We need a cordless pipette controller for labs that fill and empty glass and plastic pipettes from 0.1 to 200 mL all day. Mouth ends run from 4.8 to 8 mm and must all fit without changing anything. A 25 mL pipette should fill in 3 s, yet a 0.1 mL one must still be controllable. With nothing pressed, no drop may fall for 30 s. Users want both gravity delivery and powered blow-out, and no more than 9 N on the finger. Expect 25 N when someone jams a pipette in, and 20 N on a control.

Keep it under 220 g and within 170 mm long, 170 mm high and 45 mm wide. It gets put down on the bench between fills, so it must stand by itself. One charge should last 7 hours of pipetting with the air running 30% of the time. Recharging may take 6 hours from our 5 V supply, which has a 3.5 x 1.3 mm plug. The lab must be able to change the battery without tools.

People will overfill it. Liquid mustn't reach the works, and air going back to a culture must be clean. Whatever gets wet should come off by hand and take steam at 121 °C, and the air barrier should accept an ordinary Luer syringe for rinsing and drying. The body is wiped with 70% ethanol. Solvent fumes mustn't collect around the electrics. We plan 30,000 a year and want to build it for under 35 euros, battery included.

**Design reasoning**

**What the brief comes down to**

25 mL in 3 s is 0.5 L/min, or 8.3 mL/s. At that rate a 0.1 mL pipette fills in 12 ms, so motor speed alone can't control it. The air line itself needs a fine throttle.

Seven hours at 30% running is 2.1 motor hours. The load cases are 25 N up the pipette's axis and 20 N on a control.

**One pump for both directions**

1. *One diaphragm pump that always turns one way.* The draw valve connects its inlet to the pipette, and the deliver valve its outlet. The alternative is a pump for each direction. Each pump with its motor is about 42 mm long and 25 mm deep, with plates 21 mm wide. Two don't fit abreast in a grip 27.6 mm wide inside, nor one behind the other between its rounded ends, and end to end they take the height from 151 to about 193 mm, over the 170 mm limit.

2. *Valves worked by the finger.* Two AAA NiMH cells hold 2.4 V x 0.73 Ah = 1.75 Wh, which is 0.25 W over 7 hours. The 0.7 W motor takes 0.21 W of that on average. Solenoid valves would have to live on the remaining 0.04 W, and would add cost. Moulded valves in the buttons need no power.

3. *Pump size.* The throw of 0.75 mm gives a 1.5 mm stroke. The diaphragm works at a mean diameter of 11.2 mm, or 98.5 mm², so it sweeps 148 mm³ a turn. At 6,000 rpm and two-thirds filling that is 0.6 L/min. At 0.3 bar the rod carries 3.0 N and the shaft 2.2 mN m before friction; the motor stalls at 4 mN m.

**Metering 0.1 mL with a fingertip**

4. *A tapered groove under a rubber seal.* Each acetal stem has a flat 1.4 mm off its axis. Silicone port seals, 5.25 mm long and squeezed by 0.55 mm, press on it. The motor starts at about 1.9 mm of travel. The groove reaches the nose's seal at 2.6 mm with a 0.06 mm radius, and has a 0.55 mm radius there at the full 6 mm. A thumbwheel also limits the motor's speed.

5. *The valves never shut the pump in.* The draw stem keeps the vent open until 4.6 mm, 2 mm after the nose's port begins to open. The deliver stem never shuts its vent, so a pipette can drain by gravity with the motor off. The price is a bleed that limits blow-out pressure. A slide selector decides whether the lower button starts the motor.

6. *Fumes leave by hose.* A lip seal on each stem closes the bore from the housing. The vent channel leads to a 2 mm hole in the front of the cover.

7. *Finger force.* The 0.42 N/mm spring is preloaded by 9.5 mm: 4.0 N at rest and 6.5 N when pressed. Seals, switch and grease bring the press to an estimated 7.9 N.

**A nose that can drown and be steamed**

8. *One silicone cone for all pipettes.* It narrows from 9.3 to 4.3 mm over 22 mm. An 8 mm end touches at 5.7 mm depth and a 4.8 mm end at 19.8 mm. A 3 mm shoulder at 23 mm stops thin pipettes 5.5 mm short of the check valve.

9. *Two barriers.* Liquid that rises fast drives a PTFE check valve onto its seat; PTFE sinks in water, so a slow rise can pass it. Behind it is a hydrophobic 0.2 µm membrane of 25 mm. A 50 mm disc would pass air more easily, but is wider than the whole 45 mm limit. The filter's lower spigot is a female Luer inside, for the syringe.

10. *The push goes to the body.* The adapter bears on the filter, and the filter's rim on the end of the threaded ring. That contact, from 13.3 to 14.2 mm radius and interrupted at the cover's tongue, is about 68 mm²: 25 N gives 0.4 MPa.

**Battery on top, locked in by the nose**

11. *Pack in the head.* In line below the pump, its 45 mm would make the body about 196 mm high. Beside the pump, its door would lie where the hand squeezes. The head has room under its cover, which has a flat about 115 x 26 mm to stand on. The centre of mass lies about 52 mm above the bench and nearly 1 mm off the middle, so a flat 20 mm wide would let it topple sideways at about 10°; this one holds to about 13°, at the price of a boxy top.

12. *No cover screws.* The cover's tongue is a 10 mm wide part of the nose's threaded ring. With the nose off, the cover slides 2.5 mm forward past a sprung catch and lifts. Screws would need a tool.

13. *NiMH, not lithium.* Two standard cells need no protection circuit of their own, which helps the cost. At 0.2 A, with 20% charging loss, they take 730 x 1.2 / 200 = 4.4 h. That is 0.27 C, at which full cells left on the plug overheat, so the main board needs a timer that ends the charge after 4.5 h, which isn't in the model yet, and a thermal cut-out in the pack opens at 60 °C. The cut-out lies in the groove between the cells, in series with them, so it adds a little cost but no wire. Full cells that are plugged in again can still be overcharged until the timer ends, which wears them. This stays open until the board also detects full cells, by their voltage or temperature.

**Making 30,000 a year**

- Shells, cover, clip, window and wheel carrier: PC, injection moulded. The shells have 1.7 mm walls and are pulled sideways, so the button, socket and nose openings lie on the seam.
- Nose: PP, with a thread only 0.7 mm deep so that it strips off the core. Buttons: moulded PP.
- Filter halves: medical PP, moulded and welded on a shear joint.
- Valve block, manifold and pump plates: PBT-GF30, which holds its size around seals. The valve channels are open mouldings closed by welding, so nothing is cross-drilled.
- Stems, rod, wheel and selector: moulded acetal, for sliding.
- Adapter, filter socket, seals and flap sheet: compression-moulded silicone; the diaphragm is EPDM. Parting lines stay off the sealing faces.
- Eccentric: turned brass, reamed off centre. Check valve: turned PTFE.
- Clamp plate: stamped stainless steel. Springs: coiled stainless steel. Pads: die-cut foam. Boards: FR4, reflow soldered.
- Bought: motor, microswitches, potentiometer, slide switch, charging socket, battery pack, membrane, elbows, hose and screws.

**Putting it together**

1. Set the rod in the pump frame, screw on the motor and press on the eccentric. Fasten the diaphragm, then stack chamber plate, flap sheet and head with four screws. Stick the foam pad on the head.
2. Put the port seals in the valve block and weld on the manifold. Add springs, then buttons with their stems and lip seals, then switches.
3. Join pump, valves and filter socket with hoses and test them on the bench.
4. Lay them in the right shell, pressing the buttons in to pass the bulkheads, and drive two screws.
5. Add charging socket, boards, controls and wiring. Close the left shell with six screws.
6. Fit the battery and its two pads. Weld window and clip to the cover and slide it on.
7. Load the nose with adapter, check valve and filter, screw it on and test for leaks.

**Check against the brief**

- Mouth ends 4.8 to 8 mm: met; both wedge in the cone, which spans 9.3 to 4.3 mm. Grip and leakage to be tested, up to a full 200 mL pipette.
- 25 mL in 3 s: to be tested; 2.5 s before line losses, about 2.6 s estimated with them.
- Control at 0.1 mL: to be tested.
- No drop in 30 s: to be tested. The port seals' squeeze is only 10%, chosen for low drag.
- Gravity and blow-out: both provided; blow-out pressure is limited by the bleed and is to be tested.
- Finger force under 9 N: 7.9 N estimated, to be tested.
- 25 N and 20 N loads: to be tested. The filter disc's bending and the valve block's two screws are the places to watch.
- Mass: met, 186 g calculated against 220 g. Size: met, 148 x 40 x 151 mm against 170 x 45 x 170 mm.
- Standing by itself: to be tested; the flat is 26 mm wide and much longer, so sideways knocks matter most. A glass pipette left in points up and can break in a fall, and the longest reach too high for any flat within the 45 mm limit, so parking with a pipette in is unsolved: the buyer must be asked whether pipettes may come out first or a separate stand will do.
- 7 hours: met by calculation with new cells only, if the electronics average under 17 mA, which is to be worked out. 730 mAh / (0.29 A x 0.3) = 8.4 h without them. Cells worn below 83% of their capacity miss it even then, and the electronics raise that limit, so the pack must grow or the buyer be asked how often it may be changed.
- Recharge in 6 h through the given plug: met, 4.4 h. How warm full cells get on the plug is to be tested.
- Battery without tools: met, but the nose must come off first.
- Overfilling and clean air: two barriers against a fast overfill, the membrane alone against a slow one and for clean air; to be tested. The least flow that shuts the check valve must be worked out.
- Wet parts off by hand: met; adapter, check valve and filter come away with the nose, which unscrews.
- Steam at 121 °C: PP, silicone and PTFE suit it. The filter is expected to last five cycles, to be tested.
- Luer syringe: met, by the filter's lower spigot, with a 4.29 mm mouth and the 6% taper.
- Ethanol wiping: to be tested, as PC can crack where screws stress it. If it does, the shells must change to a more resistant blend such as PC/PBT.
- Fumes: led outside; sealing to be tested.
- 30,000 a year: the processes suit it. Diaphragm life is open: 2.1 h at 6,000 rpm is 756,000 strokes a charge, so an endurance run must come before release.
- 35 euros: not costed. One pump, unpowered valves, NiMH cells and moulded parts serve it.

design.py (build123d, millimetres) builds the pieces and their assembly, and ends with product, the parts list, where each made piece names the folder of its shop programs. Its other words: bodies: what moves as one, the first standing still; joins: how the copies of a body hold; joints: a tree, each at 0 in the pose drawn; after: joints that move first; holds_by: the pair that keeps a setting, or hand, or load; lifts_off: kept on by its weight, or free to be pulled out; stops: copies that meet at the end of a range; loops: pins that close a linkage; followers: pushed along until they touch; springs: their two ends; cables: drawn only; order: each copy with the way it comes from, and how far; show: about six seconds of the product at work; stands: false if it is held, hung or bolted down; comes_out: pulls right out; along: threaded on before the wire is fixed; bends: pressed aside as the other moves; limbs: a latch, tab or flap that bends as part of its piece; yearly: how many are made in a year; spec: the ratings, loads, sizes and flows of such a product; lead: screwed in along its way; aside: pushed off its place meanwhile; harnesses: wires and cables with their ends, holds and runs, cut to length. Part 1 of 2:

FILE: design.py
"""Cordless pipette controller: a diaphragm pump and two metering valves in a pistol grip."""

import math
from functools import cache
from itertools import pairwise

from build123d import *


# ---- Housing. A row: back x, z; front x, z; half width at back and front; depth of the rounded back and front
BODY = [(-42, 6.3, -32, 2.5, 1, 1, 3, 3), (-50, 9.6, -24.5, -0.1, 7, 7, 8, 8), (-56.5, 14.5, -17, 1, 14.5, 14.5, 14, 14),
        (-57, 23, -11.5, 12, 15.5, 15.5, 15, 14), (-55, 33, -9, 26, 15.5, 15.5, 15, 14), (-52, 37, -8, 32, 15.5, 15.5, 14, 14),
        (-46, 66, -2, 63, 15.5, 15.5, 14, 14), (-39, 98, 4.5, 97, 15.5, 15.5, 14, 14), (-37, 109, 7.5, 109, 15.5, 15.5, 14, 14),
        (-43, 117, 11.5, 117, 15.5, 16, 14, 17), (-51, 121.5, 25, 119.5, 15.5, 17, 12, 28), (-59, 124, 48, 123, 15.5, 18.5, 6, 34),
        (-62.5, 129.5, 54, 126, 16, 19, 4, 16), (-66.5, 138, 54, 131, 16.5, 19, 4, 12)]
TOP = 150.6  # it parks on this flat
HOOD = [(-71.6, 132.5, 80.2, 122.6, 17.1, 20.1, 3, 21), (-69.5, 142, 72, 139, 15.7, 17.5, 3, 18), (-68.8, 144.6, 69.8, 143.4, 15.2, 16.8, 3, 17.3),
        (-68.3, 146.7, 68, 146.6, 14.9, 16.3, 3, 16.8), (-67, 148.9, 65.5, 148, 14.4, 15.9, 3.4, 15), (-65, 150.2, 60.5, 150.1, 13.4, 14.4, 4, 12),
        (-62.5, 150.5, 55.5, 150.5, 13.05, 13.8, 4.6, 10.4), (-61, TOP, 54, TOP, 12.9, 13.6, 5, 10)]
WALL, RIB, DRAFT, SEAM = 1.7, 1.3, 0.6, 0.25
LIP, LIP_H, LIP_PLAY = (0.9, 1.65), 1.2, 0.1  # the tongue on the seam lies between these depths
MELT = 0.2  # interference of the shear joints, which melts as they are welded by ultrasound
KEY = 0.35  # a shaft's flat lies this share of its diameter off the axis
TILT, RAKE = 5, 11  # nose and buttons lean up; the grip leans back
RIM, RIM_R = [(-75, 134.8), (-20, 132.5)], 0.7  # the cover's rounded lower edge sweeps through these to its knee
KNEE = 21.5  # behind the nose's axis
DECK_BACK, DECK_TOP = -64, 144.5
BAY_X, BAY_FLOOR, HATCH = 6.5, 137, (-28, 40)  # battery bay and the deck's opening over it
SCREWS = [(-23.5, 8), (-12.5, 53), (44.5, 140.5), (-58, 137.3), (-39.5, 57), (2, 117)]
POST_D, PILOT_D, BOSS_D, SPIGOT, BOSS_FLOOR = 4.6, 1.7, 7.4, 1.2, 2.8  # for 2.2 mm tapping screws
HOOK_X, HOOK_W, HOOK_SLIDE = -53, 7, 2.5  # the cover's hook reaches under the deck from here
CLIP_Z, CLIP_T, CATCH_X, CATCH_W, CATCH_DIP = 145.1, 1.5, -37, 6, 0.7  # the clip's catch clicks into a slot of the deck
PEGS, PEG_D = [(x, s * 6.8) for x in (HOOK_X, 55) for s in (-1, 1)], 2.3  # the cover slides on these; the rear two carry the clip
VENT_D, VENT_Z = 2, 4.5  # above the collar
WINDOW, WINDOW_X = (14, 5), 34.5

# ---- Nose, along its own axis from the top of the collar
COLLAR_R, COLLAR_H, CONE_R, CONE_TOP, TIP_R, NOSE_L, NOSE_WALL = 20, 10.5, 17, 14.5, 10.2, 59, 1.9
THREAD_D, PITCH, THREAD_DEPTH, THREAD_TOP, THREAD_PLAY = 34, 2.5, 0.7, -1.4, 0.15
RING_R, RING_L, TONGUE = 14.6, 7.2, 10
MOUTH_D, THROAT_D, GRIP_L = 9.3, 4.3, 22  # serological pipette nose
STOP_D, STOP_Z, POPPET_ROOM = 3, -36, 4.5  # thin pipettes end on this shoulder, well short of the check valve
ADAPTER_R, GUIDE_L, FIN_TOP, WEB_Z, WEB, SEAT_D, LIFT = 7.5, 5.5, -25, -27, 1.5, 2.3, 1
POPPET_D, POPPET_T, POPPET_NECK, BEAD_D, BEAD_L = 3.6, 1, 1.4, 3, 1.9
FILTER_Z, FILTER_R, DISC_D, DISC_T, SPOUT_D = -12, 14.2, 25, 0.15, 6.6
LUER_TIP, LUER_MOUTH, LUER_L, LUER_TAPER = 3.96, 4.29, 8, 0.06  # luer male and female
SOCKET_Z, SOCKET_TOP, SOCKET_R, NECK, ELBOW_Z = -7.5, 5.5, 5.2, (16, 8), 7.5
VENT_ELBOW = (7.6, -7, 5.4)

# ---- Buttons and valves, along the upper button from the face of its flange
BUTTON_D, BUTTON_L, BUTTON_STEP, DISH, TRAVEL = 16, 22, (-7, -20.3), 0.8, 6
FLANGE_R, FLANGE_T, BUTTON_FLOOR, BUTTON_BOSS, BUTTON_KEY = 9.5, 1.2, 19, 15, 2
BLOCK_X = -FLANGE_T - TRAVEL
BORE_D, BORE_END, BARREL_R, MOUTH = 4.8, -27.4, 3.7, 1.4
STEM_D, STEM_END, STEM_NECK, FLAT, RAMP, SHANK_D = 4.6, -20.9, -3.2, 1.4, (2.1, 0.8), 3.1  # the stems are greased with PFPE
RING_X, RING_W, LIP_SQUEEZE = -1.75, 1.3, 0.27  # the lip seal's groove never leaves the bore
GROOVE = [(2.6, 0.06), (5, 0.3), (6, 0.55), (6.5, 0.65), (7.1, 0.55), (8, 0.22)]  # the travel at which it meets the nose's port, and its radius
DRAW_TAIL, DELIVER_TAIL = (9.8, 0.06), (13.3, 0.22)  # one relieves the pump until 4.6 of travel; the other never shuts, for gravity delivery
VENT_X, SEAL_X, PORT_X, PORT_D = -10.9, -17.4, -22.5, 1.4  # ports to the vent, the nose and the pump
SEAL_D, SEAL_RIM, SEAL_BORE, SEAL_SQUEEZE, POCKET = 2.8, 4.7, 1.3, 0.55, (4.3, 2.1)  # all seals are 50 Shore A
PLATE_Z, SEAL_TOP, DUCT_Z, DUCT_W, BARB_L = 5.2, 6.1, 7.5, 1.6, 6
VALVES = [(0, 0), BUTTON_STEP]
VENTS, SEALS, PORTS = ([(x + along, y) for x, y in VALVES] for along in (VENT_X, SEAL_X, PORT_X))
NOSE_RUN, VENT_RUN = ([lower, (lower[0], -11), upper, (upper[0], 5)] for upper, lower in (SEALS, VENTS))
CHANNELS = [NOSE_RUN, [PORTS[0], (-32.9, -18), (-32.9, -26.5)], [PORTS[1], (-28.7, -24), (-26.9, -26.5)], VENT_RUN]  # nose, suction, pressure, vent
BARBS = [Pos(*run[-1], DUCT_Z) * Rot(-90 * way, 0, 0) * Pos(0, 0, 2) for run, way in zip(CHANNELS, (1, -1, -1, 1))]
EARS = [(-24, 7.5), (-17.5, -35)]
SWITCH_AT, SWITCH_T, SWITCH_PINS, PLUNGER_X = (-15, -6.8, -5.3), 5.8, 6.5, 4.1
SPRING_D, SPRING_WIRE, SPRING_SEAT, SPRING_PRELOAD = 9.4, 0.7, BUTTON_BOSS - 1.3, 9.5
SPRING_L = SPRING_SEAT - BLOCK_X

# ---- Pump, from the motor's axis toward the head
PUMP_SIZE, PUMP_SCREWS, THROW, JOURNAL_D, SHAFT_D = (21, 19), (16, 13), 0.75, 5.2, 2
ECCENTRIC_L, SHOULDER, JOURNAL_PLAY = 5, (6.5, 0.8), 0.16  # the journal is greased
FRAME_Z, CHAMBER_Z, HEAD_Z, HEAD_TOP, HEAD_DUCT = 6.2, 10.5, 14.8, 16.6, 17.3
DIAPHRAGM_D, DIAPHRAGM_T, FREE_D, CLAMP_D, CLAMP_HOLE, CLAMP_T, ROD_TOP = 17, 0.8, 14.4, 8, 1.8, 0.5, 9.85
ROD_BOSS = (3.4, CHAMBER_Z - ROD_TOP)  # the clamp plate lands on this
FLAP_X, FLAP_Y, FLAP_D, FLAP_ROOM, SHEET, SHEET_T = 3.8, 3, 3.2, 4.8, (14.8, 7.2), 0.5
SHEET_Z, SHEET_BEAD = HEAD_Z - SHEET_T, 0.15
MOTOR_D, MOTOR_FLATS, MOTOR_L, MOTOR_Y, MOTOR_HOLES, BRACKET_T = 15.5, 12, 27, 5.8, 10.4, 2

# ---- Controls, from the underside of the main board
WHEEL_D, WHEEL_T, WHEEL_RIBS, WHEEL_Y, WHEEL_Z = 25, 4.2, 40, -6.2, -6.7
LUG_R, LUG_D, LUG_H, SWING = 9, 3, 2.2, 110  # the wheel's lug stops it short of the potentiometer's own ends
BOARD_X, BOARD_W, BOARD_T, LAMP_L = (-12.5, 19.5), 25, 1, 7
POT_H, POT_SHAFT, POT_OFF = 3.6, 2.1, 0.125  # the hollow shaft lies this far off the body's centre
SLIDE_Y, SLIDE_Z, SLIDE_TRAVEL, KNOB, SELECTOR_T = 9, -1.75, 2, (5, 3.4), 1.8
AXLE_D, AXLE_Z, CARRIER_Z, CARRIER_T, CARRIER_W = 3, -9.2, -11.4, 1.4, 13  # the wheel's axle runs in a carrier, which also backs the selector
TAB, HOLDER_W = (3.6, 27), 6.4  # the carrier's tabs lie in holders of both shells
PACK, JACK_BODY = (45, 21.2, 10.6), (7, 7, 8)  # two AAA cells; charging socket
PAD, PAD_FITTED, PUMP_PAD_Y = (14, 6, 3), 2.1, -2.3  # foam

# ---- Where the units lie. Frames on SIDE have x forward, y up and z toward the right shell
SIDE = Location(Plane.XZ)
NOSE = Location((56.5, 0, 127.5), (0, -TILT, 0))
VALVE = SIDE * Location((-2.1, 99.5), TILT)
PUMP_OFF = 7  # the motor lies left of the seam
PUMP = SIDE * Location((-31.6, 24), -RAKE) * Pos(0, 0, -PUMP_OFF)
JACK = SIDE * Location((-49.5, 23.5), -RAKE)
BOARD = Location((-39.8, 0, 136), (0, 3, 0))
LAMP = Pos(WINDOW_X + 1.5, 0, 139.5)
PACK_AT = Pos(BAY_X, 0, BAY_FLOOR + PACK[2] / 2 + 0.05)
BELOW, ABOVE = ((Align.CENTER, Align.CENTER, end) for end in (Align.MAX, Align.MIN))


def at(frame, x=0, y=0, z=0):
    return [round(v, 3) for v in (frame * Pos(x, y, z)).position]


def way(frame, x=0, y=0, z=0):
    return [round(v, 5) for v in (frame * Pos(x, y, z)).position - frame.position]


def on_side(frame, x=0, y=0, z=0):
    """A point as the side view has it."""
    return tuple(at(frame, x, y, z)[::2])


def turned(*profile, about=Axis.Z):
    """A profile of (radius, height) about Z, or of (length, radius) about X."""
    with BuildPart() as part:
        with BuildSketch(Plane.XZ if about == Axis.Z else Plane.XY):
            Polygon(*profile, align=None)
        revolve(axis=about)
    return part.part


def barb():
    """Crest 3.2 for a hose of 2.5 bore."""
    return turned((0, -0.5), (1.45, -0.5), (1.45, BARB_L - 3), (1.62, BARB_L - 3), (1.45, BARB_L - 0.7), (1.15, BARB_L), (0, BARB_L))


def barb_bore(depth):
    """From the tip to so far behind the root."""
    return turned((0, -depth), (0.52, -depth), (0.63, BARB_L), (0, BARB_L))


def thread(play, half_turns):
    """The nose's right-hand ridge; with play, the groove that it runs in, whose lower flank bears."""
    root, crest, tip = THREAD_D / 2 + 0.2, THREAD_D / 2 - THREAD_DEPTH - play, 0.15 - 0.75 * play
    with BuildPart() as half_turn:
        with BuildLine():
            Helix(PITCH, PITCH / 2, THREAD_D / 2)
        with BuildSketch(Plane.XZ):
            Polygon((root, -0.83 - play / 5), (root, 0.83 + 1.5 * play), (crest, tip + 1.5 * play), (crest, -tip - play / 5), align=None)
        sweep(is_frenet=True)
    return [half_turn.part.moved(Pos(0, 0, THREAD_TOP - (k + 1) * PITCH / 2) * Rot(0, 0, 180 * k)) for k in half_turns]


def flatted(d):
    with BuildSketch() as outline:
        Circle(d / 2)
        split(bisect_by=Plane.XZ.offset(-KEY * d))
    return outline.sketch


# ---- Housing


def section(bx, bz, fx, fz, back_half, front_half, back_depth, front_depth):
    back, front = Vector(bx, 0, bz), Vector(fx, 0, fz)
    ahead, arm = (front - back).normalized(), [(1, 1), (0.37, 0.94), (-0.285, 0.52)]
    arm += [(s, -y) for s, y in arm[::-1]]
    b = [back + ahead * back_depth * s + Vector(0, back_half * y) for s, y in arm]
    f = [front - ahead * front_depth * s - Vector(0, front_half * y) for s, y in arm]
    return Wire([Edge.make_bezier(*b), Edge.make_line(b[-1], f[0]), Edge.make_bezier(*f), Edge.make_line(f[-1], b[0])])


def inset(rows, depth):
    """The rows of the face that lies so deep under these."""
    out = []
    for a, row, b in zip([rows[0], *rows], rows, [*rows[1:], rows[-1]]):
        step = [v - u for u, v in zip(a, b)]
        back, front = Vector(step[0:2]).normalized(), Vector(step[2:4]).normalized()
        up = Vector(row[1] - row[3], row[2] - row[0]).normalized()
        rises = up.dot(Vector(step[0:2])), up.dot(Vector(step[2:4]))
        moves = [-back.Y, back.X, front.Y, -front.X, *(r / math.hypot(r, s) for r, s in zip(rises, step[4:6])), back.dot(up), front.dot(up)]
        out.append([v - depth * m for v, m in zip(row, moves)])
    return out


def skin(rows, depth=0):
    """A smooth body; the rows are its control polygon, whose corners are cut."""
    while len(rows) < 40:
        rows = [rows[0], *[[u + (v - u) * t for u, v in zip(a, b)] for a, b in pairwise(rows) for t in (0.25, 0.75)][1:-1], rows[-1]]
    return Solid.make_loft([section(*row) for row in inset(rows, depth)])


def under_rim(lift):
    knee, front = on_side(NOSE, -KNEE), on_side(NOSE, 30)
    with BuildPart() as part:
        with BuildSketch(Plane.XZ.shift_origin((0, 0, lift))):
            with BuildLine():
                ThreePointArc(*RIM, knee)
                Polyline(knee, front, (front[0], -5), (RIM[0][0], -5), RIM[0])
            make_face()
        extrude(amount=25, both=True)
    return part.part


def slab(*outline, draft=DRAFT):
    """A side view drawn through the whole width, drafted from the seam."""
    with BuildPart() as part:
        with BuildSketch(Plane.XZ):
            Polygon(*outline, align=None)
        extrude(amount=22, both=True, taper=draft)
    return part.part


def nose_slab(back, front, low, high, draft=DRAFT):
    return slab(*[on_side(NOSE, x, 0, z) for x, z in ((back, low), (front, low), (front, high), (back, high))], draft=draft)


@cache
def housing(depth):
    """Grip and head up to the cover's edge, and the deck that rises inside the cover, so deep under their outside."""
    low, high = [1.4 * u - 0.4 * v for u, v in zip(HOOD[0], HOOD[3])], HOOD[3]
    rows = inset([(DECK_BACK - 2, *low[1:6], 5, low[7]), (DECK_BACK, *high[1:6], 5, high[7])], WALL + SEAM + depth)
    walls, top = Solid.make_loft([section(*row) for row in rows]), DECK_TOP - depth
    with BuildPart() as deck:
        add(walls)
        add(slab((-75, top), (-75, 130), *[on_side(NOSE, x, 0, depth + 0.2 if depth else -4) for x in (-50, 30)], (85, top)), mode=Mode.INTERSECT)
        add(under_rim(0), mode=Mode.SUBTRACT)
    with BuildPart() as part:
        add(skin(BODY, depth))
        if depth:
            add(nose_slab(-COLLAR_R - 0.3 - depth, 40, -30, 30, -DRAFT), mode=Mode.SUBTRACT)
        else:
            with Locations(NOSE):
                Cylinder(COLLAR_R + 0.3, 30, mode=Mode.SUBTRACT)
        add(under_rim(-depth) + walls if depth else under_rim(0), mode=Mode.INTERSECT)
        add(deck.part)
        add(nose_slab(-THREAD_D / 2 - 0.3 - depth, 40, -30, 0, -DRAFT), mode=Mode.SUBTRACT)
    return part.part


def ribs(frame, start, *places, end=20):
    """Drafted blocks (x, y, length, height) or pins (x, y, diameter) in a side frame, from so far off the seam to end."""
    with BuildPart() as part:
        for x, y, *size in places:
            with BuildSketch(Plane(frame).offset(start)), Locations((x, y)):
                Rectangle(*size) if size[1:] else Circle(size[0] / 2)
            extrude(amount=end - start, taper=-DRAFT)
    return part.part


@cache
def notches():
    """The openings that lie on the seam."""
    with BuildPart() as part:
        with Locations(*[VALVE * Pos(x + 7, y) * Rot(0, 90, 0) for x, y in VALVES]):
            Cylinder(BUTTON_D / 2 + 0.25, 16)
        add(ribs(VALVE, BUTTON_KEY / 2 + 0.2, *[(x + 1, y + FLANGE_R - 0.5, 6, 2.6) for x, y in VALVES], end=-1))
        with Locations(JACK * Pos(-7, 0) * Rot(0, 90, 0)):
            Cylinder(3.2, 8)  # charging socket
        with BuildSketch(Plane(NOSE)):
            SlotOverall(*NECK)
        extrude(amount=4, both=True)
        add(ribs(SIDE, 12.7, (sum(HATCH) / 2, DECK_TOP, HATCH[1] - HATCH[0], 5), end=-1))
        add(ribs(SIDE, HOOK_W / 2 + 0.3, (HOOK_X + (WALL + HOOK_SLIDE + 0.3) / 2, DECK_TOP, WALL + HOOK_SLIDE + 0.3, 5), end=-1))
        add(ribs(SIDE, CATCH_W / 2 + 0.3, (CATCH_X + CATCH_DIP - 0.9, DECK_TOP, 2, 5), end=-1))
        add(ribs(NOSE * SIDE, TONGUE / 2 + 0.3, (RING_R + 3.4, -1, 12, 21), end=-1))
    return part.part


def groove():
    """It runs on for half a turn past the ridge's end, so that the collar seats."""
    return [part.moved(NOSE) for part in thread(THREAD_PLAY, range(6))]


def lip(play):
    """The right shell's tongue along the seam; with play, its rebate in the left shell."""
    with BuildSketch(Plane.XZ) as reach:
        Polygon((-75, -5), (33 + play, -5), (33 + play, 126), (-75, 133 + play), align=None)
    outer, inner = (reach.sketch & skin(BODY, depth) for depth in (LIP[0] - play, LIP[1] + 2 * play))
    with BuildPart() as part:
        extrude(outer - inner, LIP_H + play, dir=(0, 1, 0))
    return part.part


def wheel_window():
    with BuildPart() as part, Locations(BOARD * Pos(0, WHEEL_Y, WHEEL_Z)):
        Cylinder(WHEEL_D / 2 + 0.35, WHEEL_T + 0.8)
    return part.part


def half_shell(inside):
    """What both shells share, drawn as the right one, with the ribs that are its own."""
    board, lamp, carrier = BOARD * Pos(0, 0, BOARD_T / 2) * SIDE, LAMP * Pos(0, 0, BOARD_T / 2) * SIDE, BOARD * Pos(0, 0, CARRIER_Z) * SIDE
    bay = PACK[0] + 1 + RIB
    with BuildPart() as frame:
        add(ribs(VALVE, 0, *[(x + RIB / 2 + 0.1, y, RIB, 2 * FLANGE_R + 1) for x, y in VALVES]))  # button bulkheads
        add(ribs(SIDE, 0, (BAY_X, BAY_FLOOR - RIB / 2, bay, RIB), *[(BAY_X + s * bay / 2, BAY_FLOOR + 1.5, RIB, 6) for s in (-1, 1)]))
        add(ribs(SIDE, PACK[1] / 2 + PAD_FITTED, (BAY_X, BAY_FLOOR + 3, PAD[0], 7)))
        add(ribs(board, BOARD_W / 2 - 1.5, *[(x, 0, 3.2, 4) for x in BOARD_X]))
        add(ribs(board, BOARD_W / 2 + 0.1, (sum(BOARD_X) / 2, 0, BOARD_X[1] - BOARD_X[0] + 0.3, BOARD_T + 0.2), end=0), mode=Mode.SUBTRACT)
        add(ribs(lamp, BOARD_W / 2 - 1.5, (0, 0, LAMP_L + 3, 4)))
        add(ribs(lamp, BOARD_W / 2 + 0.1, (0, 0, LAMP_L + 0.3, BOARD_T + 0.2), end=0), mode=Mode.SUBTRACT)
        add(ribs(carrier, SLIDE_Y + 2.2, (0, 0, HOLDER_W, 4)))
        add(ribs(carrier, TAB[1] / 2 + 0.1, (0, 0, TAB[0] + 0.2, CARRIER_T + 0.2), end=0), mode=Mode.SUBTRACT)
        add(ribs(JACK, 0, (0, 0, RIB, 11)))
        add(ribs(JACK, 2.5, (-1.5, 0, 14, RIB)))
        add(ribs(JACK, JACK_BODY[2] / 2 + 0.1, (0, 0, JACK_BODY[0] + 0.2, JACK_BODY[1] + 0.2), end=-1), mode=Mode.SUBTRACT)
        add(inside)
        add(housing(WALL / 2), mode=Mode.INTERSECT)
    ring, end = THREAD_D / 2 - THREAD_PLAY, FILTER_Z + DISC_T + 2.15  # the ring's end backs the filter as a pipette is pushed in
    with BuildPart() as filter_room:
        add(turned((0, 1), (RING_R, 1), (RING_R, 2 - RING_L), (FILTER_R - 0.9, end + 0.8), (FILTER_R - 0.9, end - 1), (0, end - 1)).moved(NOSE))
        add(nose_slab(-20, 20, -12, 0.3), mode=Mode.INTERSECT)
    with BuildPart() as shell:
        add(housing(0))
        add(turned((0, 0.3), (ring, 0.3), (ring, -RING_L), (ring - 1, -RING_L), (ring - 1.4, end), (0, end)).moved(NOSE))
        add([housing(WALL), filter_room.part], mode=Mode.SUBTRACT)
        split(bisect_by=Plane.XZ)
        add(frame.part)
        add(notches(), mode=Mode.SUBTRACT)
    return shell.part


def make_right_shell():
    cradle, (length, height) = PUMP * Pos(0, 0, PUMP_OFF), PUMP_SIZE
    lug = Vector(0, LUG_R).rotate(Axis.Z, SWING)
    with BuildPart() as inside:
        add(ribs(cradle, 1, *[(s * length / 2, 0, 4, RIB) for s in (-1, 1)], *[(0, s * height / 2, RIB, 4) for s in (-1, 1)]))
        add(ribs(cradle, HEAD_TOP - PUMP_OFF + 0.5, (0, 0, length + 0.25, height + 0.25), end=0), mode=Mode.SUBTRACT)
        add(ribs(cradle, HEAD_TOP - PUMP_OFF + PAD_FITTED, *[(x, PUMP_PAD_Y, RIB, PAD[1]) for x in (-4.5, 0, 4.5)]))
        add(ribs(BOARD * SIDE, LUG_D / 2 - lug.Y - WHEEL_Y, *[(s * lug.X, WHEEL_Z + WHEEL_T / 2 + LUG_H, 1.5, 3.2) for s in (-1, 1)]))  # the wheel's stops
        add(ribs(SIDE, -SPIGOT, *[(*place, POST_D) for place in SCREWS]))
        add(ribs(VALVE, PLATE_Z, *[(*place, POST_D + 0.8) for place in EARS]))
    with BuildPart() as shell:
        add([half_shell(inside.part), lip(0) - notches()])
        add([wheel_window(), *groove()], mode=Mode.SUBTRACT)
        add(ribs(SIDE, 11.5, *[(*place, PILOT_D) for place in SCREWS], end=-SPIGOT), mode=Mode.SUBTRACT)
        add(ribs(VALVE, 12.5, *[(*place, PILOT_D) for place in EARS], end=PLATE_Z), mode=Mode.SUBTRACT)
    return shell.part


def selector_slot():
    return ribs(BOARD * SIDE, 20, (0, WHEEL_Z, KNOB[0] + SLIDE_TRAVEL + 0.7, KNOB[1] + 0.6), end=12)


def make_left_shell():
    cradle = PUMP * Pos(0, 0, PUMP_OFF)
    with BuildPart() as inside:
        add(ribs(cradle, PUMP_OFF - FRAME_Z, (0, RIB - PUMP_SIZE[1] / 2, PUMP_SIZE[0] - 2, RIB)))
        add(ribs(cradle, PUMP_OFF + MOTOR_FLATS / 2, (0, MOTOR_Y + MOTOR_L - 4, MOTOR_FLATS, RIB)))
        add(ribs(VALVE, SWITCH_T - SWITCH_AT[2] + 0.25, *[(x + SWITCH_AT[0], y + SWITCH_AT[1] + 2, RIB, 5) for x, y in VALVES]))  # keep the switches on their pins
        add(ribs(BOARD * SIDE, SLIDE_Y + SELECTOR_T + 2.15, *[(s * (CARRIER_W - RIB) / 2, WHEEL_Z - 0.5, RIB, 8) for s in (-1, 1)]))  # the selector slides on these
        add(ribs(SIDE, 0, *[(*place, BOSS_D) for place in SCREWS]))
    with BuildPart() as shell:
        add(half_shell(inside.part))
        add([ribs(SIDE, BOSS_FLOOR, *[(*place, POST_D) for place in SCREWS]), selector_slot()], mode=Mode.SUBTRACT)
        with Locations(*[SIDE * Pos(*place) for place in SCREWS]):
            Cylinder(POST_D / 2 + 0.1, SPIGOT, align=ABOVE, mode=Mode.SUBTRACT)
            Cylinder(1.2, BOSS_FLOOR, align=ABOVE, mode=Mode.SUBTRACT)
        mirror(about=Plane.XZ, mode=Mode.REPLACE)
        add([lip(LIP_PLAY), *groove()], mode=Mode.SUBTRACT)
    return shell.part


def tongue(outer, low, high):
    """The cover's share of the threaded ring."""
    with BuildPart() as part:
        add(turned((-RING_R, low), (-outer, low), (-outer, high), (-RING_R, high)))
        with BuildSketch(Plane.XY.offset(-RING_L)), Locations((RING_R + 3, 0)):
            Rectangle(12, TONGUE)
        extrude(amount=20, taper=-DRAFT, mode=Mode.INTERSECT)
    return part.part.moved(NOSE)


def make_cover():
    with BuildPart() as hollow:
        add(skin(HOOD, WALL))
        for z, d, places in ((DECK_TOP - 0.05, PEG_D - 0.1, PEGS), (CLIP_Z + 0.3, PEG_D + MELT, PEGS[:2]), (CLIP_Z + CLIP_T, PEG_D + 2, PEGS[:2])):
            add(ribs(Location(), z, *[(*place, d) for place in places], end=TOP), mode=Mode.SUBTRACT)
        add(tongue(RING_R + 7, -RING_L, 12), mode=Mode.SUBTRACT)
    with BuildPart() as cover:
        add(skin(HOOD))
        add(under_rim(SEAM), mode=Mode.SUBTRACT)
        underside = cover.faces().filter_by(GeomType.BSPLINE, reverse=True).sort_by(Axis.Z)[:2]
        fillet(underside.edges().filter_by(GeomType.BSPLINE), RIM_R)
        add(hollow.part, mode=Mode.SUBTRACT)
        add(tongue(THREAD_D / 2 - THREAD_PLAY, -RING_L, 1) - groove())
        with Locations(Pos(at(NOSE, RING_R, 0, VENT_Z)) * Rot(0, 90, 0)):
            Cylinder(VENT_D / 2, 12, mode=Mode.SUBTRACT)
        with BuildSketch(Plane.XY.offset(TOP + 1)), Locations((WINDOW_X, 0)):
            SlotOverall(*WINDOW)
        extrude(amount=-5, mode=Mode.SUBTRACT)
    return cover.part


def make_clip():
    """The cover's hook and its sprung catch."""
    toe, under, nub = HOOK_X + 0.4 - HOOK_SLIDE, DECK_TOP - WALL - 0.2, CLIP_Z - DECK_TOP + CATCH_DIP
    with BuildPart() as clip:  # a piece of its own, as the cover's mould has no lifters
        with BuildSketch(Plane.XY.offset(CLIP_Z)):
            with Locations((HOOK_X, 0)):
                RectangleRounded(7, 19, 1.5)
            with Locations(((HOOK_X + CATCH_X) / 2, 0)):
                Rectangle(CATCH_X - HOOK_X + 2 * nub + 0.6, CATCH_W)
            with Locations((HOOK_X - 1.1, 0)):
                Rectangle(2.4, HOOK_W + 0.4, mode=Mode.SUBTRACT)
            with Locations(*PEGS[:2]):
                Circle(PEG_D / 2, mode=Mode.SUBTRACT)
        extrude(amount=CLIP_T)
        with BuildSketch(Plane.XZ):
            Polygon((toe, under - 0.6), (toe, under - 1.9), (HOOK_X + WALL, under - 1.9), (HOOK_X + WALL + 0.1, CLIP_Z), (HOOK_X + 0.1, CLIP_Z), (HOOK_X + 0.1, under), (toe + 1, under), align=None)
        extrude(amount=HOOK_W / 2, both=True)
        with BuildSketch(Plane.XZ), Locations((CATCH_X, CLIP_Z)):
            Polygon((-nub - 0.1, 0), (-0.1, -nub), (0.1, -nub), (nub + 0.1, 0), align=None)
        extrude(amount=CATCH_W / 2, both=True)
    return clip.part


def make_window():
    """Drawn from the face of its flange; it ends just under the cover's top."""
    with BuildPart() as window:
        for grow, height in ((-0.05, WALL - 0.05), (MELT, 0.8), (2, -1)):
            with BuildSketch():
                SlotOverall(*(size + grow for size in WINDOW))
            extrude(amount=height)
    return window.part


# ---- Nose


def nose_bore(z):
    return TIP_R - NOSE_WALL + (CONE_R - TIP_R) * (z + NOSE_L) / (NOSE_L - CONE_TOP)


def make_nose():
    floor, guide = GUIDE_L - NOSE_L, ADAPTER_R - 0.2
    with BuildPart() as nose:
        with BuildSketch(Plane.XZ) as profile:
            Polygon((THREAD_D / 2 + 0.12, 0), (COLLAR_R, 0), (COLLAR_R - 0.2, -COLLAR_H), (CONE_R, -CONE_TOP), (TIP_R, -NOSE_L), (guide, -NOSE_L), (guide + 0.06, floor - 0.8),
                    (guide + 0.5, floor), (nose_bore(floor), floor), (nose_bore(1 - CONE_TOP), 1 - CONE_TOP), (THREAD_D / 2 - 0.12, 0.5 - COLLAR_H), align=None)
            for corner, radius in (((COLLAR_R, 0), 0.6), ((COLLAR_R, -COLLAR_H), 1.5), ((CONE_R, -CONE_TOP), 1), ((TIP_R, -NOSE_L), 1.5)):
                fillet(profile.vertices().sort_by_distance(corner)[0], radius)
        revolve()
        add(thread(0, range(1, 4)))
    return nose.part


def make_adapter():
    floor, top, seat = GUIDE_L - NOSE_L, FILTER_Z - 2, WEB_Z - WEB
    room = seat - LIFT - POPPET_T - 0.5
    with BuildPart() as adapter:
        with BuildSketch(Plane.XY.offset(floor)), PolarLocations(0, 3):
            Rectangle(2 * CONE_R, 1.6)
        extrude(amount=FIN_TOP - floor)
        add(turned((0, floor), (nose_bore(floor) + 0.2, floor), (nose_bore(FIN_TOP) + 0.2, FIN_TOP), (0, FIN_TOP)), mode=Mode.INTERSECT)
        with Locations((0, 0, top)):
            Cylinder(ADAPTER_R, top + NOSE_L, align=BELOW)
        add(turned((0, -NOSE_L), (MOUTH_D / 2, -NOSE_L), (THROAT_D / 2, GRIP_L - NOSE_L), (THROAT_D / 2, STOP_Z), (STOP_D / 2, STOP_Z), (STOP_D / 2, room - 0.7), (POPPET_ROOM / 2, room),
                   (POPPET_ROOM / 2, seat), (SEAT_D / 2, seat), (SEAT_D / 2, WEB_Z), (SPOUT_D / 2 - 0.4, WEB_Z), (SPOUT_D / 2 - 0.4, top), (0, top)), mode=Mode.SUBTRACT)
        with Locations((0, 0, WEB_Z)):  # air passes under the hanging check valve
            Box(5.2, 1.4, 0.7, align=BELOW, mode=Mode.SUBTRACT)
    return adapter.part


def make_check_valve():
    face, disc, neck, bead = -WEB - LIFT, POPPET_D / 2, POPPET_NECK / 2, BEAD_D / 2
    with BuildPart() as valve:
        add(turned((0, face - POPPET_T), (disc, face - POPPET_T), (disc, face), (neck, face), (neck, 0), (bead, 0), (bead, 0.4), (bead - 0.6 * (BEAD_L - 0.4), BEAD_L), (0, BEAD_L)))
    return valve.part


def filter_half(profile):
    with BuildPart() as half:
        add(turned(*profile))
        with BuildSketch(Plane.XY.offset(-0.9)), PolarLocations(7.5, 8):  # ribs carry the membrane
            Rectangle(8.4, 0.8)
        extrude(amount=0.8)
    return half.part


def make_filter_base():
    end, seat = -11.5, DISC_D / 2 + 0.2
    return filter_half([(LUER_MOUTH / 2, end), (SPOUT_D / 2 - 0.1, end), (SPOUT_D / 2, -2), (FILTER_R, -2), (FILTER_R, 0.8), (seat, 0.8), (seat, 0),
                        (seat - 1.4, 0), (seat - 1.4, -0.8), ((LUER_MOUTH - LUER_TAPER * (-0.8 - end)) / 2, -0.8)])


def make_filter_top():
    hub, seat, pinch = FILTER_Z + DISC_T - SOCKET_Z - 0.3, DISC_D / 2 + 0.2, DISC_T / 5
    return filter_half([(1, hub - LUER_L), (LUER_TIP / 2, hub - LUER_L), ((LUER_TIP + LUER_TAPER * LUER_L) / 2, hub), (3.3, hub), (3.4, -2), (FILTER_R, -2),
                        (FILTER_R, DISC_T - 0.8), (seat + MELT, DISC_T - 0.8), (seat + MELT, -0.2), (seat - 0.05, pinch), (seat - 1.4, pinch), (seat - 1.4, -0.8), (1.6, -0.8)])


def make_socket():
    """The oblong neck keeps it from turning with the filter. The spout leads the pump's exhaust to the cover's vent, and presses on the cover round it."""
    low, high, luer, (x, y, z) = 0.3, WALL + 0.2, SOCKET_Z + LUER_L + 0.6, VENT_ELBOW
    with BuildPart() as socket:
        for z0, z1, grow in ((low - 1.5, low, 3), (low, high, 0.4), (high, high + 1.2, 3)):
            with BuildSketch(Plane.XY.offset(z0)):
                SlotOverall(*(size + grow for size in NECK))
            extrude(amount=z1 - z0)
        for z0, z1, r in ((SOCKET_Z, low, SOCKET_R), (high, SOCKET_TOP, SOCKET_R - 1)):
            with Locations((0, 0, z0)):
                Cylinder(r, z1 - z0, align=ABOVE)
        with Locations((x - 0.5, y + 5.8, high)):
            Box(7.2, 7.6, 6.2, align=ABOVE)
        with Locations(Pos(x, 0, VENT_Z) * Rot(0, 90, 0)):
            Cylinder(VENT_D / 2 + 1.1, RING_R + 0.2 - x, align=ABOVE)
            Cylinder(VENT_D / 2 + 0.1, RING_R, align=ABOVE, mode=Mode.SUBTRACT)
        with Locations(Pos(x, 1, z) * Rot(90, 0, 0)):
            Cylinder(1.2, -y, align=ABOVE, mode=Mode.SUBTRACT)
        add(turned((0, SOCKET_Z), (2.3, SOCKET_Z), (1.95, SOCKET_Z + 0.6), (1.72, luer), (1.2, luer), (1.2, SOCKET_TOP), (0, SOCKET_TOP)), mode=Mode.SUBTRACT)
    return socket.part


# ---- Buttons and valves


def make_button():
    r, dish = BUTTON_D / 2, (5.8**2 + DISH**2) / (2 * DISH)
    with BuildPart() as button:
        add(turned((-FLANGE_T, r - 1.35), (-FLANGE_T, FLANGE_R), (0, FLANGE_R), (0, r + 0.1), (BUTTON_L, r - 0.1), (BUTTON_L, 0), (BUTTON_BOSS, 0),
                   (BUTTON_BOSS, 3.3), (BUTTON_FLOOR, 3.4), (BUTTON_FLOOR, r - 1.55), about=Axis.X))
        fillet(button.edges().sort_by(Axis.X)[-1], 2)
        with Locations(Pos(BUTTON_L - DISH + dish, 0) * Rot(0, 90, 0)):
            Sphere(dish, mode=Mode.SUBTRACT)
        with BuildSketch(Plane.YZ.offset(BUTTON_BOSS)):
            add(flatted(SHANK_D - 0.08))
        extrude(amount=BUTTON_FLOOR - BUTTON_BOSS, mode=Mode.SUBTRACT)
        with BuildSketch(Plane.YZ.offset(-FLANGE_T)), Locations((0.4, -r)):  # this finger works the switch
            Rectangle(3, 2.4)
        extrude(amount=-9.8, taper=DRAFT)
        with BuildSketch(Plane.YZ), Locations((r + 0.4, 0)):  # the key runs in the bulkhead
            Rectangle(BUTTON_KEY, BUTTON_KEY)
        extrude(amount=TRAVEL + 1.5, taper=DRAFT)
        with BuildSketch(Plane.XY.offset(-r)):
            Polygon((-11.5, 1.3), (-11.5, -1.3), (-7.1, -1.3), align=None)
        extrude(amount=2, both=True, mode=Mode.SUBTRACT)
    return button.part


def make_stem(tail):
    """Its groove slides from the vent's seal to the nose's. The spring bears on its collar, and so holds it in the button."""
    r, neck, behind, ahead = STEM_D / 2, SHANK_D / 2, RING_X - RING_W / 2, RING_X + RING_W / 2
    groove = [(SEAL_X + SEAL_BORE / 2 + travel, radius) for travel, radius in (*GROOVE, tail)]
    with BuildPart() as stem:
        with BuildSketch(Plane.YZ.offset(STEM_END)):
            RegularPolygon(FLAT, 3, major_radius=False, rotation=-90)
            Circle(r, mode=Mode.INTERSECT)
        extrude(amount=STEM_NECK - STEM_END)
        with BuildSketch(Plane.XZ), Locations((STEM_END, FLAT)):  # this ramp lifts the seals as the stem goes in
            Polygon((0, 0), (0, -RAMP[1]), (RAMP[0], 0), align=None)
        extrude(amount=r, both=True, mode=Mode.SUBTRACT)
        add(turned((groove[0][0], 0), *groove, (groove[-1][0], 0), about=Axis.X).moved(Pos(0, 0, FLAT + 0.02) * Rot(90, 0, 0)), mode=Mode.SUBTRACT)
        add(turned((STEM_NECK, 0), (STEM_NECK, r - 0.2), (STEM_NECK + 0.3, r), (behind, r), (behind, neck), (ahead, neck), (ahead, r),
                   (MOUTH, r), (MOUTH + 1, r - 0.4), (SPRING_SEAT - 1.6, r - 0.4), (SPRING_SEAT - 1, 3.7), (SPRING_SEAT - 0.02, 3.8),
                   (SPRING_SEAT + 0.02, 5), (BUTTON_BOSS - 0.15, 5), (BUTTON_BOSS, neck), (BUTTON_FLOOR - 0.3, neck), (BUTTON_FLOOR - 0.3, 0), about=Axis.X))
        with Locations((BUTTON_FLOOR, 0, KEY * SHANK_D)):
            Box(2 * (BUTTON_FLOOR - BUTTON_BOSS), SHANK_D, 1, align=ABOVE, mode=Mode.SUBTRACT)
    return stem.part


def make_port_seal():
    """Squeezed endwise between manifold and stem; the narrow crest of its rim seals sideways, with room to bulge above and below."""
    tip, r, rim = FLAT - SEAL_SQUEEZE - SEAL_TOP, SEAL_D / 2, SEAL_RIM / 2
    with BuildPart() as seal:
        add(turned((SEAL_BORE / 2, tip), (r - 0.2, tip), (r, tip + 0.8), (r, -1.5), (rim - 0.8, -1.5), (rim, -0.9), (rim, -0.6), (rim - 0.7, 0), (SEAL_BORE / 2, 0)))
    return seal.part


def make_lip_seal():
    """Stretched into the stem's groove. Its thin lip folds back in the bore, and so takes up the mouldings' scatter with little drag."""
    root, sleeve, crest, half = SHANK_D / 2 - 0.05, SHANK_D / 2 + 0.45, BORE_D / 2 + LIP_SQUEEZE, RING_W / 2 - 0.1
    with BuildPart() as seal:
        add(turned((root, -half), (sleeve, -half), (crest, -0.25), (crest, 0), (sleeve, 0), (sleeve, half), (root, half)))
    return seal.part


def make_valve_block():
    low, (sx, sy, sz), length = BLOCK_X + BUTTON_STEP[0], SWITCH_AT, BLOCK_X - BORE_END + 1.3
    with BuildPart() as block:
        with BuildSketch(Plane.XY.offset(BARREL_R)) as plate:
            Polygon((BLOCK_X, 11), (-27.3, 11), (-29.3, 3), (-29.3, -4), (-36.2, -16), (-36.2, -29.5), (-22, -29.5), (-21, -38.5), (low, -38.5), (low, -10.3), (BLOCK_X, -10.3), align=None)
            fillet(plate.vertices(), 1)
            with Locations(*EARS):
                Circle(1.2, mode=Mode.SUBTRACT)
        extrude(amount=PLATE_Z - BARREL_R)
        for x, y in VALVES:
            with BuildPart(mode=Mode.PRIVATE) as barrel:
                with BuildSketch(Plane.XY.offset(BARREL_R)), Locations((x + BLOCK_X - length / 2 - 0.3, y)):
                    Rectangle(length - 0.6, 2 * BARREL_R + 0.1)
                extrude(amount=-2 * BARREL_R, taper=DRAFT)
                fillet(barrel.edges().filter_by(Axis.X).group_by(Axis.Z)[0], 3.2)
            add(barrel.part)
            add(turned((BLOCK_X - 1.2, 0), (BLOCK_X - 1.2, 5), (BLOCK_X, 5), (BLOCK_X, BARREL_R), (MOUTH, BARREL_R - 0.1), (MOUTH, 0), about=Axis.X).moved(Pos(x, y)))
            add(ribs(Pos(x, y), sz - 3.8, (BLOCK_X - 5.2, 2.75, 8, RIB), end=0))  # guide of the button's finger
            add(ribs(Pos(x + sx, y + sy), sz, *[(s * SWITCH_PINS / 2, 0, 2.8) for s in (-1, 1)], end=BARREL_R))
            with Locations((x + sx, y + sy, sz)), GridLocations(SWITCH_PINS, 0, 2, 1):
                Cylinder(1.02, 5, align=BELOW)
            add(turned((BORE_END, 0), (BORE_END, BORE_D / 2), (MOUTH - 1.3, BORE_D / 2), (MOUTH, BORE_D / 2 + 0.35), (MOUTH, 0), about=Axis.X).moved(Pos(x, y)), mode=Mode.SUBTRACT)
        for grow, top in ((MELT, SEAL_TOP - 0.35), (-0.03, SEAL_TOP - 0.1)):  # the manifold is led on by these tongues, and welded down over them all round
            with BuildSketch(Plane.XY.offset(PLATE_Z)):
                add(seams(grow))
            extrude(amount=top - PLATE_Z)
        with Locations(Pos(0, 0, top)):
            with Locations(*SEALS, *VENTS):
                CounterBoreHole(SEAL_D / 2 + 0.15, POCKET[0] / 2, POCKET[1], top)
            with Locations(*PORTS):
                Cylinder(PORT_D / 2, top, align=BELOW, mode=Mode.SUBTRACT)
    return block.part


def channels(width):
    with BuildSketch() as outline:
        for run in CHANNELS:
            for a, b in pairwise(map(Vector, run)):
                SlotCenterPoint((a + b) / 2, b, width)
    return outline.sketch


def seams(grow):
    """The outline of the four channels with their ports."""
    with BuildSketch() as outline:
        add(channels(DUCT_W + 2 * grow))
        for places, d in ((SEALS + VENTS, POCKET[0]), (PORTS, PORT_D)):
            with Locations(*places):
                Circle(d / 2 + 0.55 + grow)
    return outline.sketch


def make_manifold():
    with BuildPart() as manifold:
        with BuildSketch(Plane.XY.offset(PLATE_Z)):
            add(seams(1))
            with Locations(*[run[-1] for run in CHANNELS]):
                Rectangle(DUCT_W + 2, 4)
        extrude(amount=DUCT_Z + 1.8 - PLATE_Z)
        with BuildSketch(Plane.XY.offset(DUCT_Z)):
            Polygon(*VENT_RUN[:3], *CHANNELS[1], *CHANNELS[2][::-1], align=None)
        extrude(amount=0.7, both=True)
        with Locations(*BARBS):
            add(barb())
            add(barb_bore(2), mode=Mode.SUBTRACT)
        for outline, top in ((seams(0), SEAL_TOP), (channels(DUCT_W), DUCT_Z + 0.8)):
            with BuildSketch(Plane.XY.offset(PLATE_Z)):
                add(outline)
            extrude(amount=top - PLATE_Z, mode=Mode.SUBTRACT)
    return manifold.part


def make_spring():
    with BuildPart() as spring:
        Cylinder(SPRING_D / 2, SPRING_L, align=ABOVE)
        Hole(SPRING_D / 2 - SPRING_WIRE)
    return spring.part


# ---- Pump


def pump_plate(z0, z1, hole):
    with BuildPart() as plate:
        with BuildSketch(Plane.XY.offset(z0)):
            RectangleRounded(*PUMP_SIZE, 2.5)
        extrude(amount=z1 - z0, taper=DRAFT)
        with GridLocations(*PUMP_SCREWS, 2, 2):
            Hole(hole / 2, 20)
    return plate.part


def make_pump_frame():
    with BuildPart() as frame:
        with BuildSketch(Plane.XZ.offset(-MOTOR_Y)):
            Polygon((-9, FRAME_Z), (-7.5, -2), (-3.5, -5), (3.5, -5), (7.5, -2), (9, FRAME_Z), align=None)
            Circle(2.45, mode=Mode.SUBTRACT)
            with GridLocations(MOTOR_HOLES, 0, 2, 1):
                Circle(0.9, mode=Mode.SUBTRACT)
        extrude(amount=2 * BRACKET_T)
        split(bisect_by=Plane(Pos(0, MOTOR_Y - BRACKET_T) * Rot(DRAFT - 90, 0, 0)))
        add(pump_plate(FRAME_Z, CHAMBER_Z, 1.35))
        with Locations((0, 0, CHAMBER_Z)):
            CounterBoreHole(FREE_D / 2, DIAPHRAGM_D / 2 + 0.15, CHAMBER_Z - ROD_TOP, CHAMBER_Z - FRAME_Z)
    return frame.part


def make_eccentric():
    """Its axis is the journal's; the bore for the shaft lies THROW to the side."""
    r, (d, t) = (JOURNAL_D - JOURNAL_PLAY) / 2, SHOULDER
    with BuildPart() as eccentric:
        add(turned((0, 0), (d / 2, 0), (d / 2, t), (r, t), (r, ECCENTRIC_L - 0.3), (r - 0.3, ECCENTRIC_L), (0, ECCENTRIC_L)))
        with Locations((THROW, 0)):
            Hole(SHAFT_D / 2 - 0.01)
    return eccentric.part


def make_rod():
    r, top = ROD_BOSS[0] / 2, ROD_TOP + ROD_BOSS[1]
    with BuildPart() as rod:
        with BuildSketch(Plane.XZ):
            Circle(JOURNAL_D / 2 + 1.2)
        extrude(amount=1.8, both=True)
        add(turned((0, 3), (r, 3), (r, ROD_TOP - 1.8), (CLAMP_D / 2, ROD_TOP - 1), (CLAMP_D / 2, ROD_TOP), (r, ROD_TOP), (r, top), (0.65, top), (0.65, top - 5.2), (0, top - 5.2)))
        with BuildSketch(Plane.XZ):
            Circle(JOURNAL_D / 2)
        extrude(amount=2, both=True, mode=Mode.SUBTRACT)
    return rod.part


def make_diaphragm():
    hub, rim = CLAMP_D / 2 + 0.3, FREE_D / 2 - 0.2
    face = [(ROD_BOSS[0] / 2, 0), (hub, 0), ((hub + rim) / 2, -0.4), (rim, 0), (DIAPHRAGM_D / 2, 0)]  # one fold rolls with the stroke
    with BuildPart() as diaphragm:
        add(turned(*face, *[(r, z + DIAPHRAGM_T) for r, z in face[::-1]]))
    return diaphragm.part


def make_clamp_plate():
    with BuildPart() as plate:
        Cylinder(CLAMP_D / 2, CLAMP_T, align=ABOVE)
        Hole(CLAMP_HOLE / 2)
    return plate.part


def make_chamber_plate():
    with BuildPart() as plate:
        add(pump_plate(CHAMBER_Z, HEAD_Z, 1.8))
        add(turned((0, CHAMBER_Z), (FREE_D / 2, CHAMBER_Z), (CLAMP_D / 2 + 0.7, CHAMBER_Z + 1.8), (2.2, CHAMBER_Z + 1.8), (1.7, CHAMBER_Z + 3), (0, CHAMBER_Z + 3)), mode=Mode.SUBTRACT)
        with BuildSketch(Plane.XY.offset(SHEET_Z)), Locations((0, FLAP_Y)):
            SlotOverall(*(size + 0.3 for size in SHEET))
        extrude(amount=1, mode=Mode.SUBTRACT)
        with Locations((-FLAP_X, FLAP_Y, SHEET_Z)):  # the inlet flap opens into this
            Cylinder(FLAP_ROOM / 2, 0.8, align=BELOW, mode=Mode.SUBTRACT)
        with Locations((-FLAP_X, FLAP_Y - 1.5, SHEET_Z), (FLAP_X, FLAP_Y, SHEET_Z)):
            Hole(DUCT_W / 2)
    return plate.part


def make_flap_sheet():
    with BuildPart() as sheet:
        with BuildSketch():
            SlotOverall(*SHEET)
            with PolarLocations(FLAP_X, 2):
                Circle(FLAP_ROOM / 2, mode=Mode.SUBTRACT)
                Circle(FLAP_D / 2)
            with PolarLocations(FLAP_X + 2, 2):
                Rectangle(2, 1.4)
        extrude(amount=SHEET_T)
        r = (FLAP_ROOM + SHEET[1]) / 4
        with Locations(*[(s * FLAP_X, 0, SHEET_T) for s in (-1, 1)]):  # only these beads are squeezed
            add(turned((r - 0.25, 0), (r + 0.25, 0), (r + 0.1, SHEET_BEAD), (r - 0.1, SHEET_BEAD)))
    return sheet.part


HEAD_BARBS = [Pos(s * FLAP_X, PUMP_SIZE[1] / 2, HEAD_DUCT) * Rot(-90, 0, 0) for s in (-1, 1)]  # inlet, outlet


def make_pump_head():
    duct = PUMP_SIZE[1] / 2 - FLAP_Y
    with BuildPart() as head:
        add(pump_plate(HEAD_Z, HEAD_TOP, 1.8))
        with BuildSketch(Plane.XY.offset(HEAD_TOP - 0.9)), Locations(*[(s * FLAP_X, FLAP_Y + duct / 2 - 1) for s in (-1, 1)]):
            Rectangle(3.6, duct + 2)
        extrude(amount=HEAD_DUCT + 2.6 - HEAD_TOP, taper=DRAFT)
        with Locations(*HEAD_BARBS):
            add(barb())
            add(barb_bore(duct), mode=Mode.SUBTRACT)
        with Locations((FLAP_X, FLAP_Y, HEAD_Z)):  # the outlet flap opens into this
            Cylinder(FLAP_ROOM / 2, 0.8, align=ABOVE, mode=Mode.SUBTRACT)
        with Locations((-FLAP_X, FLAP_Y, HEAD_Z), (FLAP_X, FLAP_Y + 1.5, HEAD_Z)):
            Cylinder(DUCT_W / 2, HEAD_DUCT + 0.8 - HEAD_Z, align=ABOVE, mode=Mode.SUBTRACT)
    return head.part


# ---- Controls


def make_wheel():
    """Its axle runs in the carrier; its keyed spigot turns the potentiometer."""
    r, t, axle, shoulder = WHEEL_D / 2, WHEEL_T / 2, AXLE_D / 2, AXLE_Z + 0.1 - WHEEL_Z
    with BuildPart() as wheel:
        add(turned((0, shoulder - 2.5), (axle, shoulder - 2.5), (axle, shoulder), (axle + 0.4, shoulder), (axle + 0.4, t - 1.5), (r - 2.2, t - 1.5), (r - 2.2, -t), (r - 0.4, -t),
                   (r, 0.4 - t), (r, t - 0.4), (r - 0.4, t), (0, t)))
        with BuildSketch(), PolarLocations(r + 0.25, WHEEL_RIBS, 180 / WHEEL_RIBS):
            Circle(0.65)
        extrude(amount=t, both=True, mode=Mode.SUBTRACT)
        with BuildSketch(Plane.XY.offset(t)):
            add(flatted(POT_SHAFT + 0.06))
        extrude(amount=-0.9 - WHEEL_Z - t)
        with Locations((0, LUG_R, t)):
            Cylinder(LUG_D / 2, LUG_H, align=ABOVE)
    return wheel.part


def make_carrier():
    edge, under = SLIDE_Y + 1.85, CARRIER_Z - CARRIER_T / 2
    with BuildPart() as carrier:
        with BuildSketch(Plane.XY.offset(under)):
            RectangleRounded(*TAB, 0.8)
            Rectangle(CARRIER_W, 2 * edge)
        extrude(amount=CARRIER_T)
        with BuildSketch(Plane.XY.offset(under)):
            with Locations((0, WHEEL_Y)):
                Circle(AXLE_D / 2 + 1.5)
            with Locations((0, edge - RIB / 2)):
                Rectangle(CARRIER_W, RIB)
        extrude(amount=AXLE_Z - under)
        with Locations((0, WHEEL_Y, AXLE_Z)):
            Hole(AXLE_D / 2 + 0.1)
    return carrier.part

def make_selector():
    """Drawn from its inner face, with the knob along z. Its legs straddle the carrier's holder."""
    with BuildPart() as selector:
        with BuildSketch():
            with Locations((0, 0.9)):
                RectangleRounded(CARRIER_W + SLIDE_TRAVEL, 11, 1)
            with Locations((0, CARRIER_Z - WHEEL_Z)):
                Rectangle(HOLDER_W + SLIDE_TRAVEL + 0.6, 4.6, mode=Mode.SUBTRACT)
            with Locations((0, SLIDE_Z - WHEEL_Z)):
                Rectangle(1.46, 1.46, mode=Mode.SUBTRACT)
        extrude(amount=SELECTOR_T)
        with BuildSketch(Plane.XY.offset(SELECTOR_T)):
            Rectangle(KNOB[0] + 0.05, KNOB[1])
        extrude(amount=7 - SELECTOR_T, taper=DRAFT)
        with Locations(Pos(0, 0, 7) * Rot(90, 0, 0)), GridLocations(1.6, 0, 2, 1):
            Cylinder(0.4, 5, mode=Mode.SUBTRACT)
    return selector.part


def make_main_board():
    with BuildPart() as board, Locations((sum(BOARD_X) / 2, 0)):
        Box(BOARD_X[1] - BOARD_X[0], BOARD_W, BOARD_T, align=ABOVE)
    return board.part


def make_lamp_board():
    with BuildPart() as board:
        Box(LAMP_L, BOARD_W, BOARD_T, align=ABOVE)
    return board.part


def make_pad():
    with BuildPart() as pad:
        with BuildSketch():
            RectangleRounded(*PAD[:2], 1)
        extrude(amount=PAD[2])
    return pad.part


# ---- Bought parts


def make_screw(d, length, head_d, head_h, point=0.8):
    with BuildPart() as screw:
        add(turned((0, -length), (d / 2 - point * d / 2, -length), (d / 2, point * d - length), (d / 2, 0), (head_d / 2, 0), (head_d / 2, 0.55 * head_h), (head_d / 3, head_h), (0, head_h)))
        with Locations((0, 0, head_h)), PolarLocations(0, 2, angular_range=180):
            Box(d, d / 4, head_h / 2, align=BELOW, mode=Mode.SUBTRACT)
    return screw.part


def make_motor():
    with BuildPart() as motor:
        with BuildSketch():
            Circle(MOTOR_D / 2)
            Rectangle(MOTOR_D + 1, MOTOR_FLATS, mode=Mode.INTERSECT)
        extrude(amount=-MOTOR_L)
        Cylinder(2.4, 1.2, align=ABOVE)
        with GridLocations(MOTOR_HOLES, 0, 2, 1):
            Hole(0.8, 2.5)
        with Locations((0, 0, -MOTOR_L)), GridLocations(10, 0, 2, 1):
            Box(0.4, 1.5, 2, align=BELOW)
        Hole(SHAFT_D / 2 + 0.02)
    return motor.part


def make_motor_shaft():
    """An anvil backs its rear end while the eccentric is pressed on, flush with its tip."""
    return turned((0, -MOTOR_L), (SHAFT_D / 2, -MOTOR_L), (SHAFT_D / 2, 8.6), (0, 8.6))


def make_microswitch():
    with BuildPart() as switch:
        with BuildSketch():
            with Locations((0, 1.95)):
                Rectangle(12.8, 6.5)
            with GridLocations(SWITCH_PINS, 0, 2, 1):
                Circle(1, mode=Mode.SUBTRACT)
        extrude(amount=-SWITCH_T)
        with Locations((0, -2.8, -2.9)), GridLocations(5.08, 0, 3, 1):
            Box(0.5, 3, 1)
        with Locations((PLUNGER_X, 3.7, -2.9)):
            Box(1.6, 3, 3, mode=Mode.SUBTRACT)
    return switch.part


def make_plunger():
    with BuildPart() as plunger:
        with BuildSketch(Plane.XY.offset(-2.9)), Locations((PLUNGER_X, 5.8)):
            SlotOverall(3, 1.5, rotation=90)
        extrude(amount=1.45, both=True)
    return plunger.part


def make_potentiometer():
    with BuildPart() as pot:
        with Locations((-POT_OFF, 0)):
            Box(10, 9.8, POT_H, align=BELOW)
        with Locations((0, 0, -POT_H)):
            Hole(POT_SHAFT + 0.02, POT_H - 0.6)
    return pot.part


def make_pot_shaft():
    with BuildPart() as shaft:
        with BuildSketch(Plane.XY.offset(-POT_H)):
            Circle(POT_SHAFT)
            add(flatted(POT_SHAFT), mode=Mode.SUBTRACT)
        extrude(amount=POT_H - 0.6)
    return shaft.part


def make_slide_switch():
    with BuildPart() as switch:
        Box(9, 3.6, -2 * SLIDE_Z)
        with Locations((0, 1)):
            Box(1.5 + SLIDE_TRAVEL, 2, 1.55, mode=Mode.SUBTRACT)
    return switch.part


def make_slider():
    with BuildPart() as slider, Locations((0, 2)):
        Box(1.5, 4, 1.5)
    return slider.part
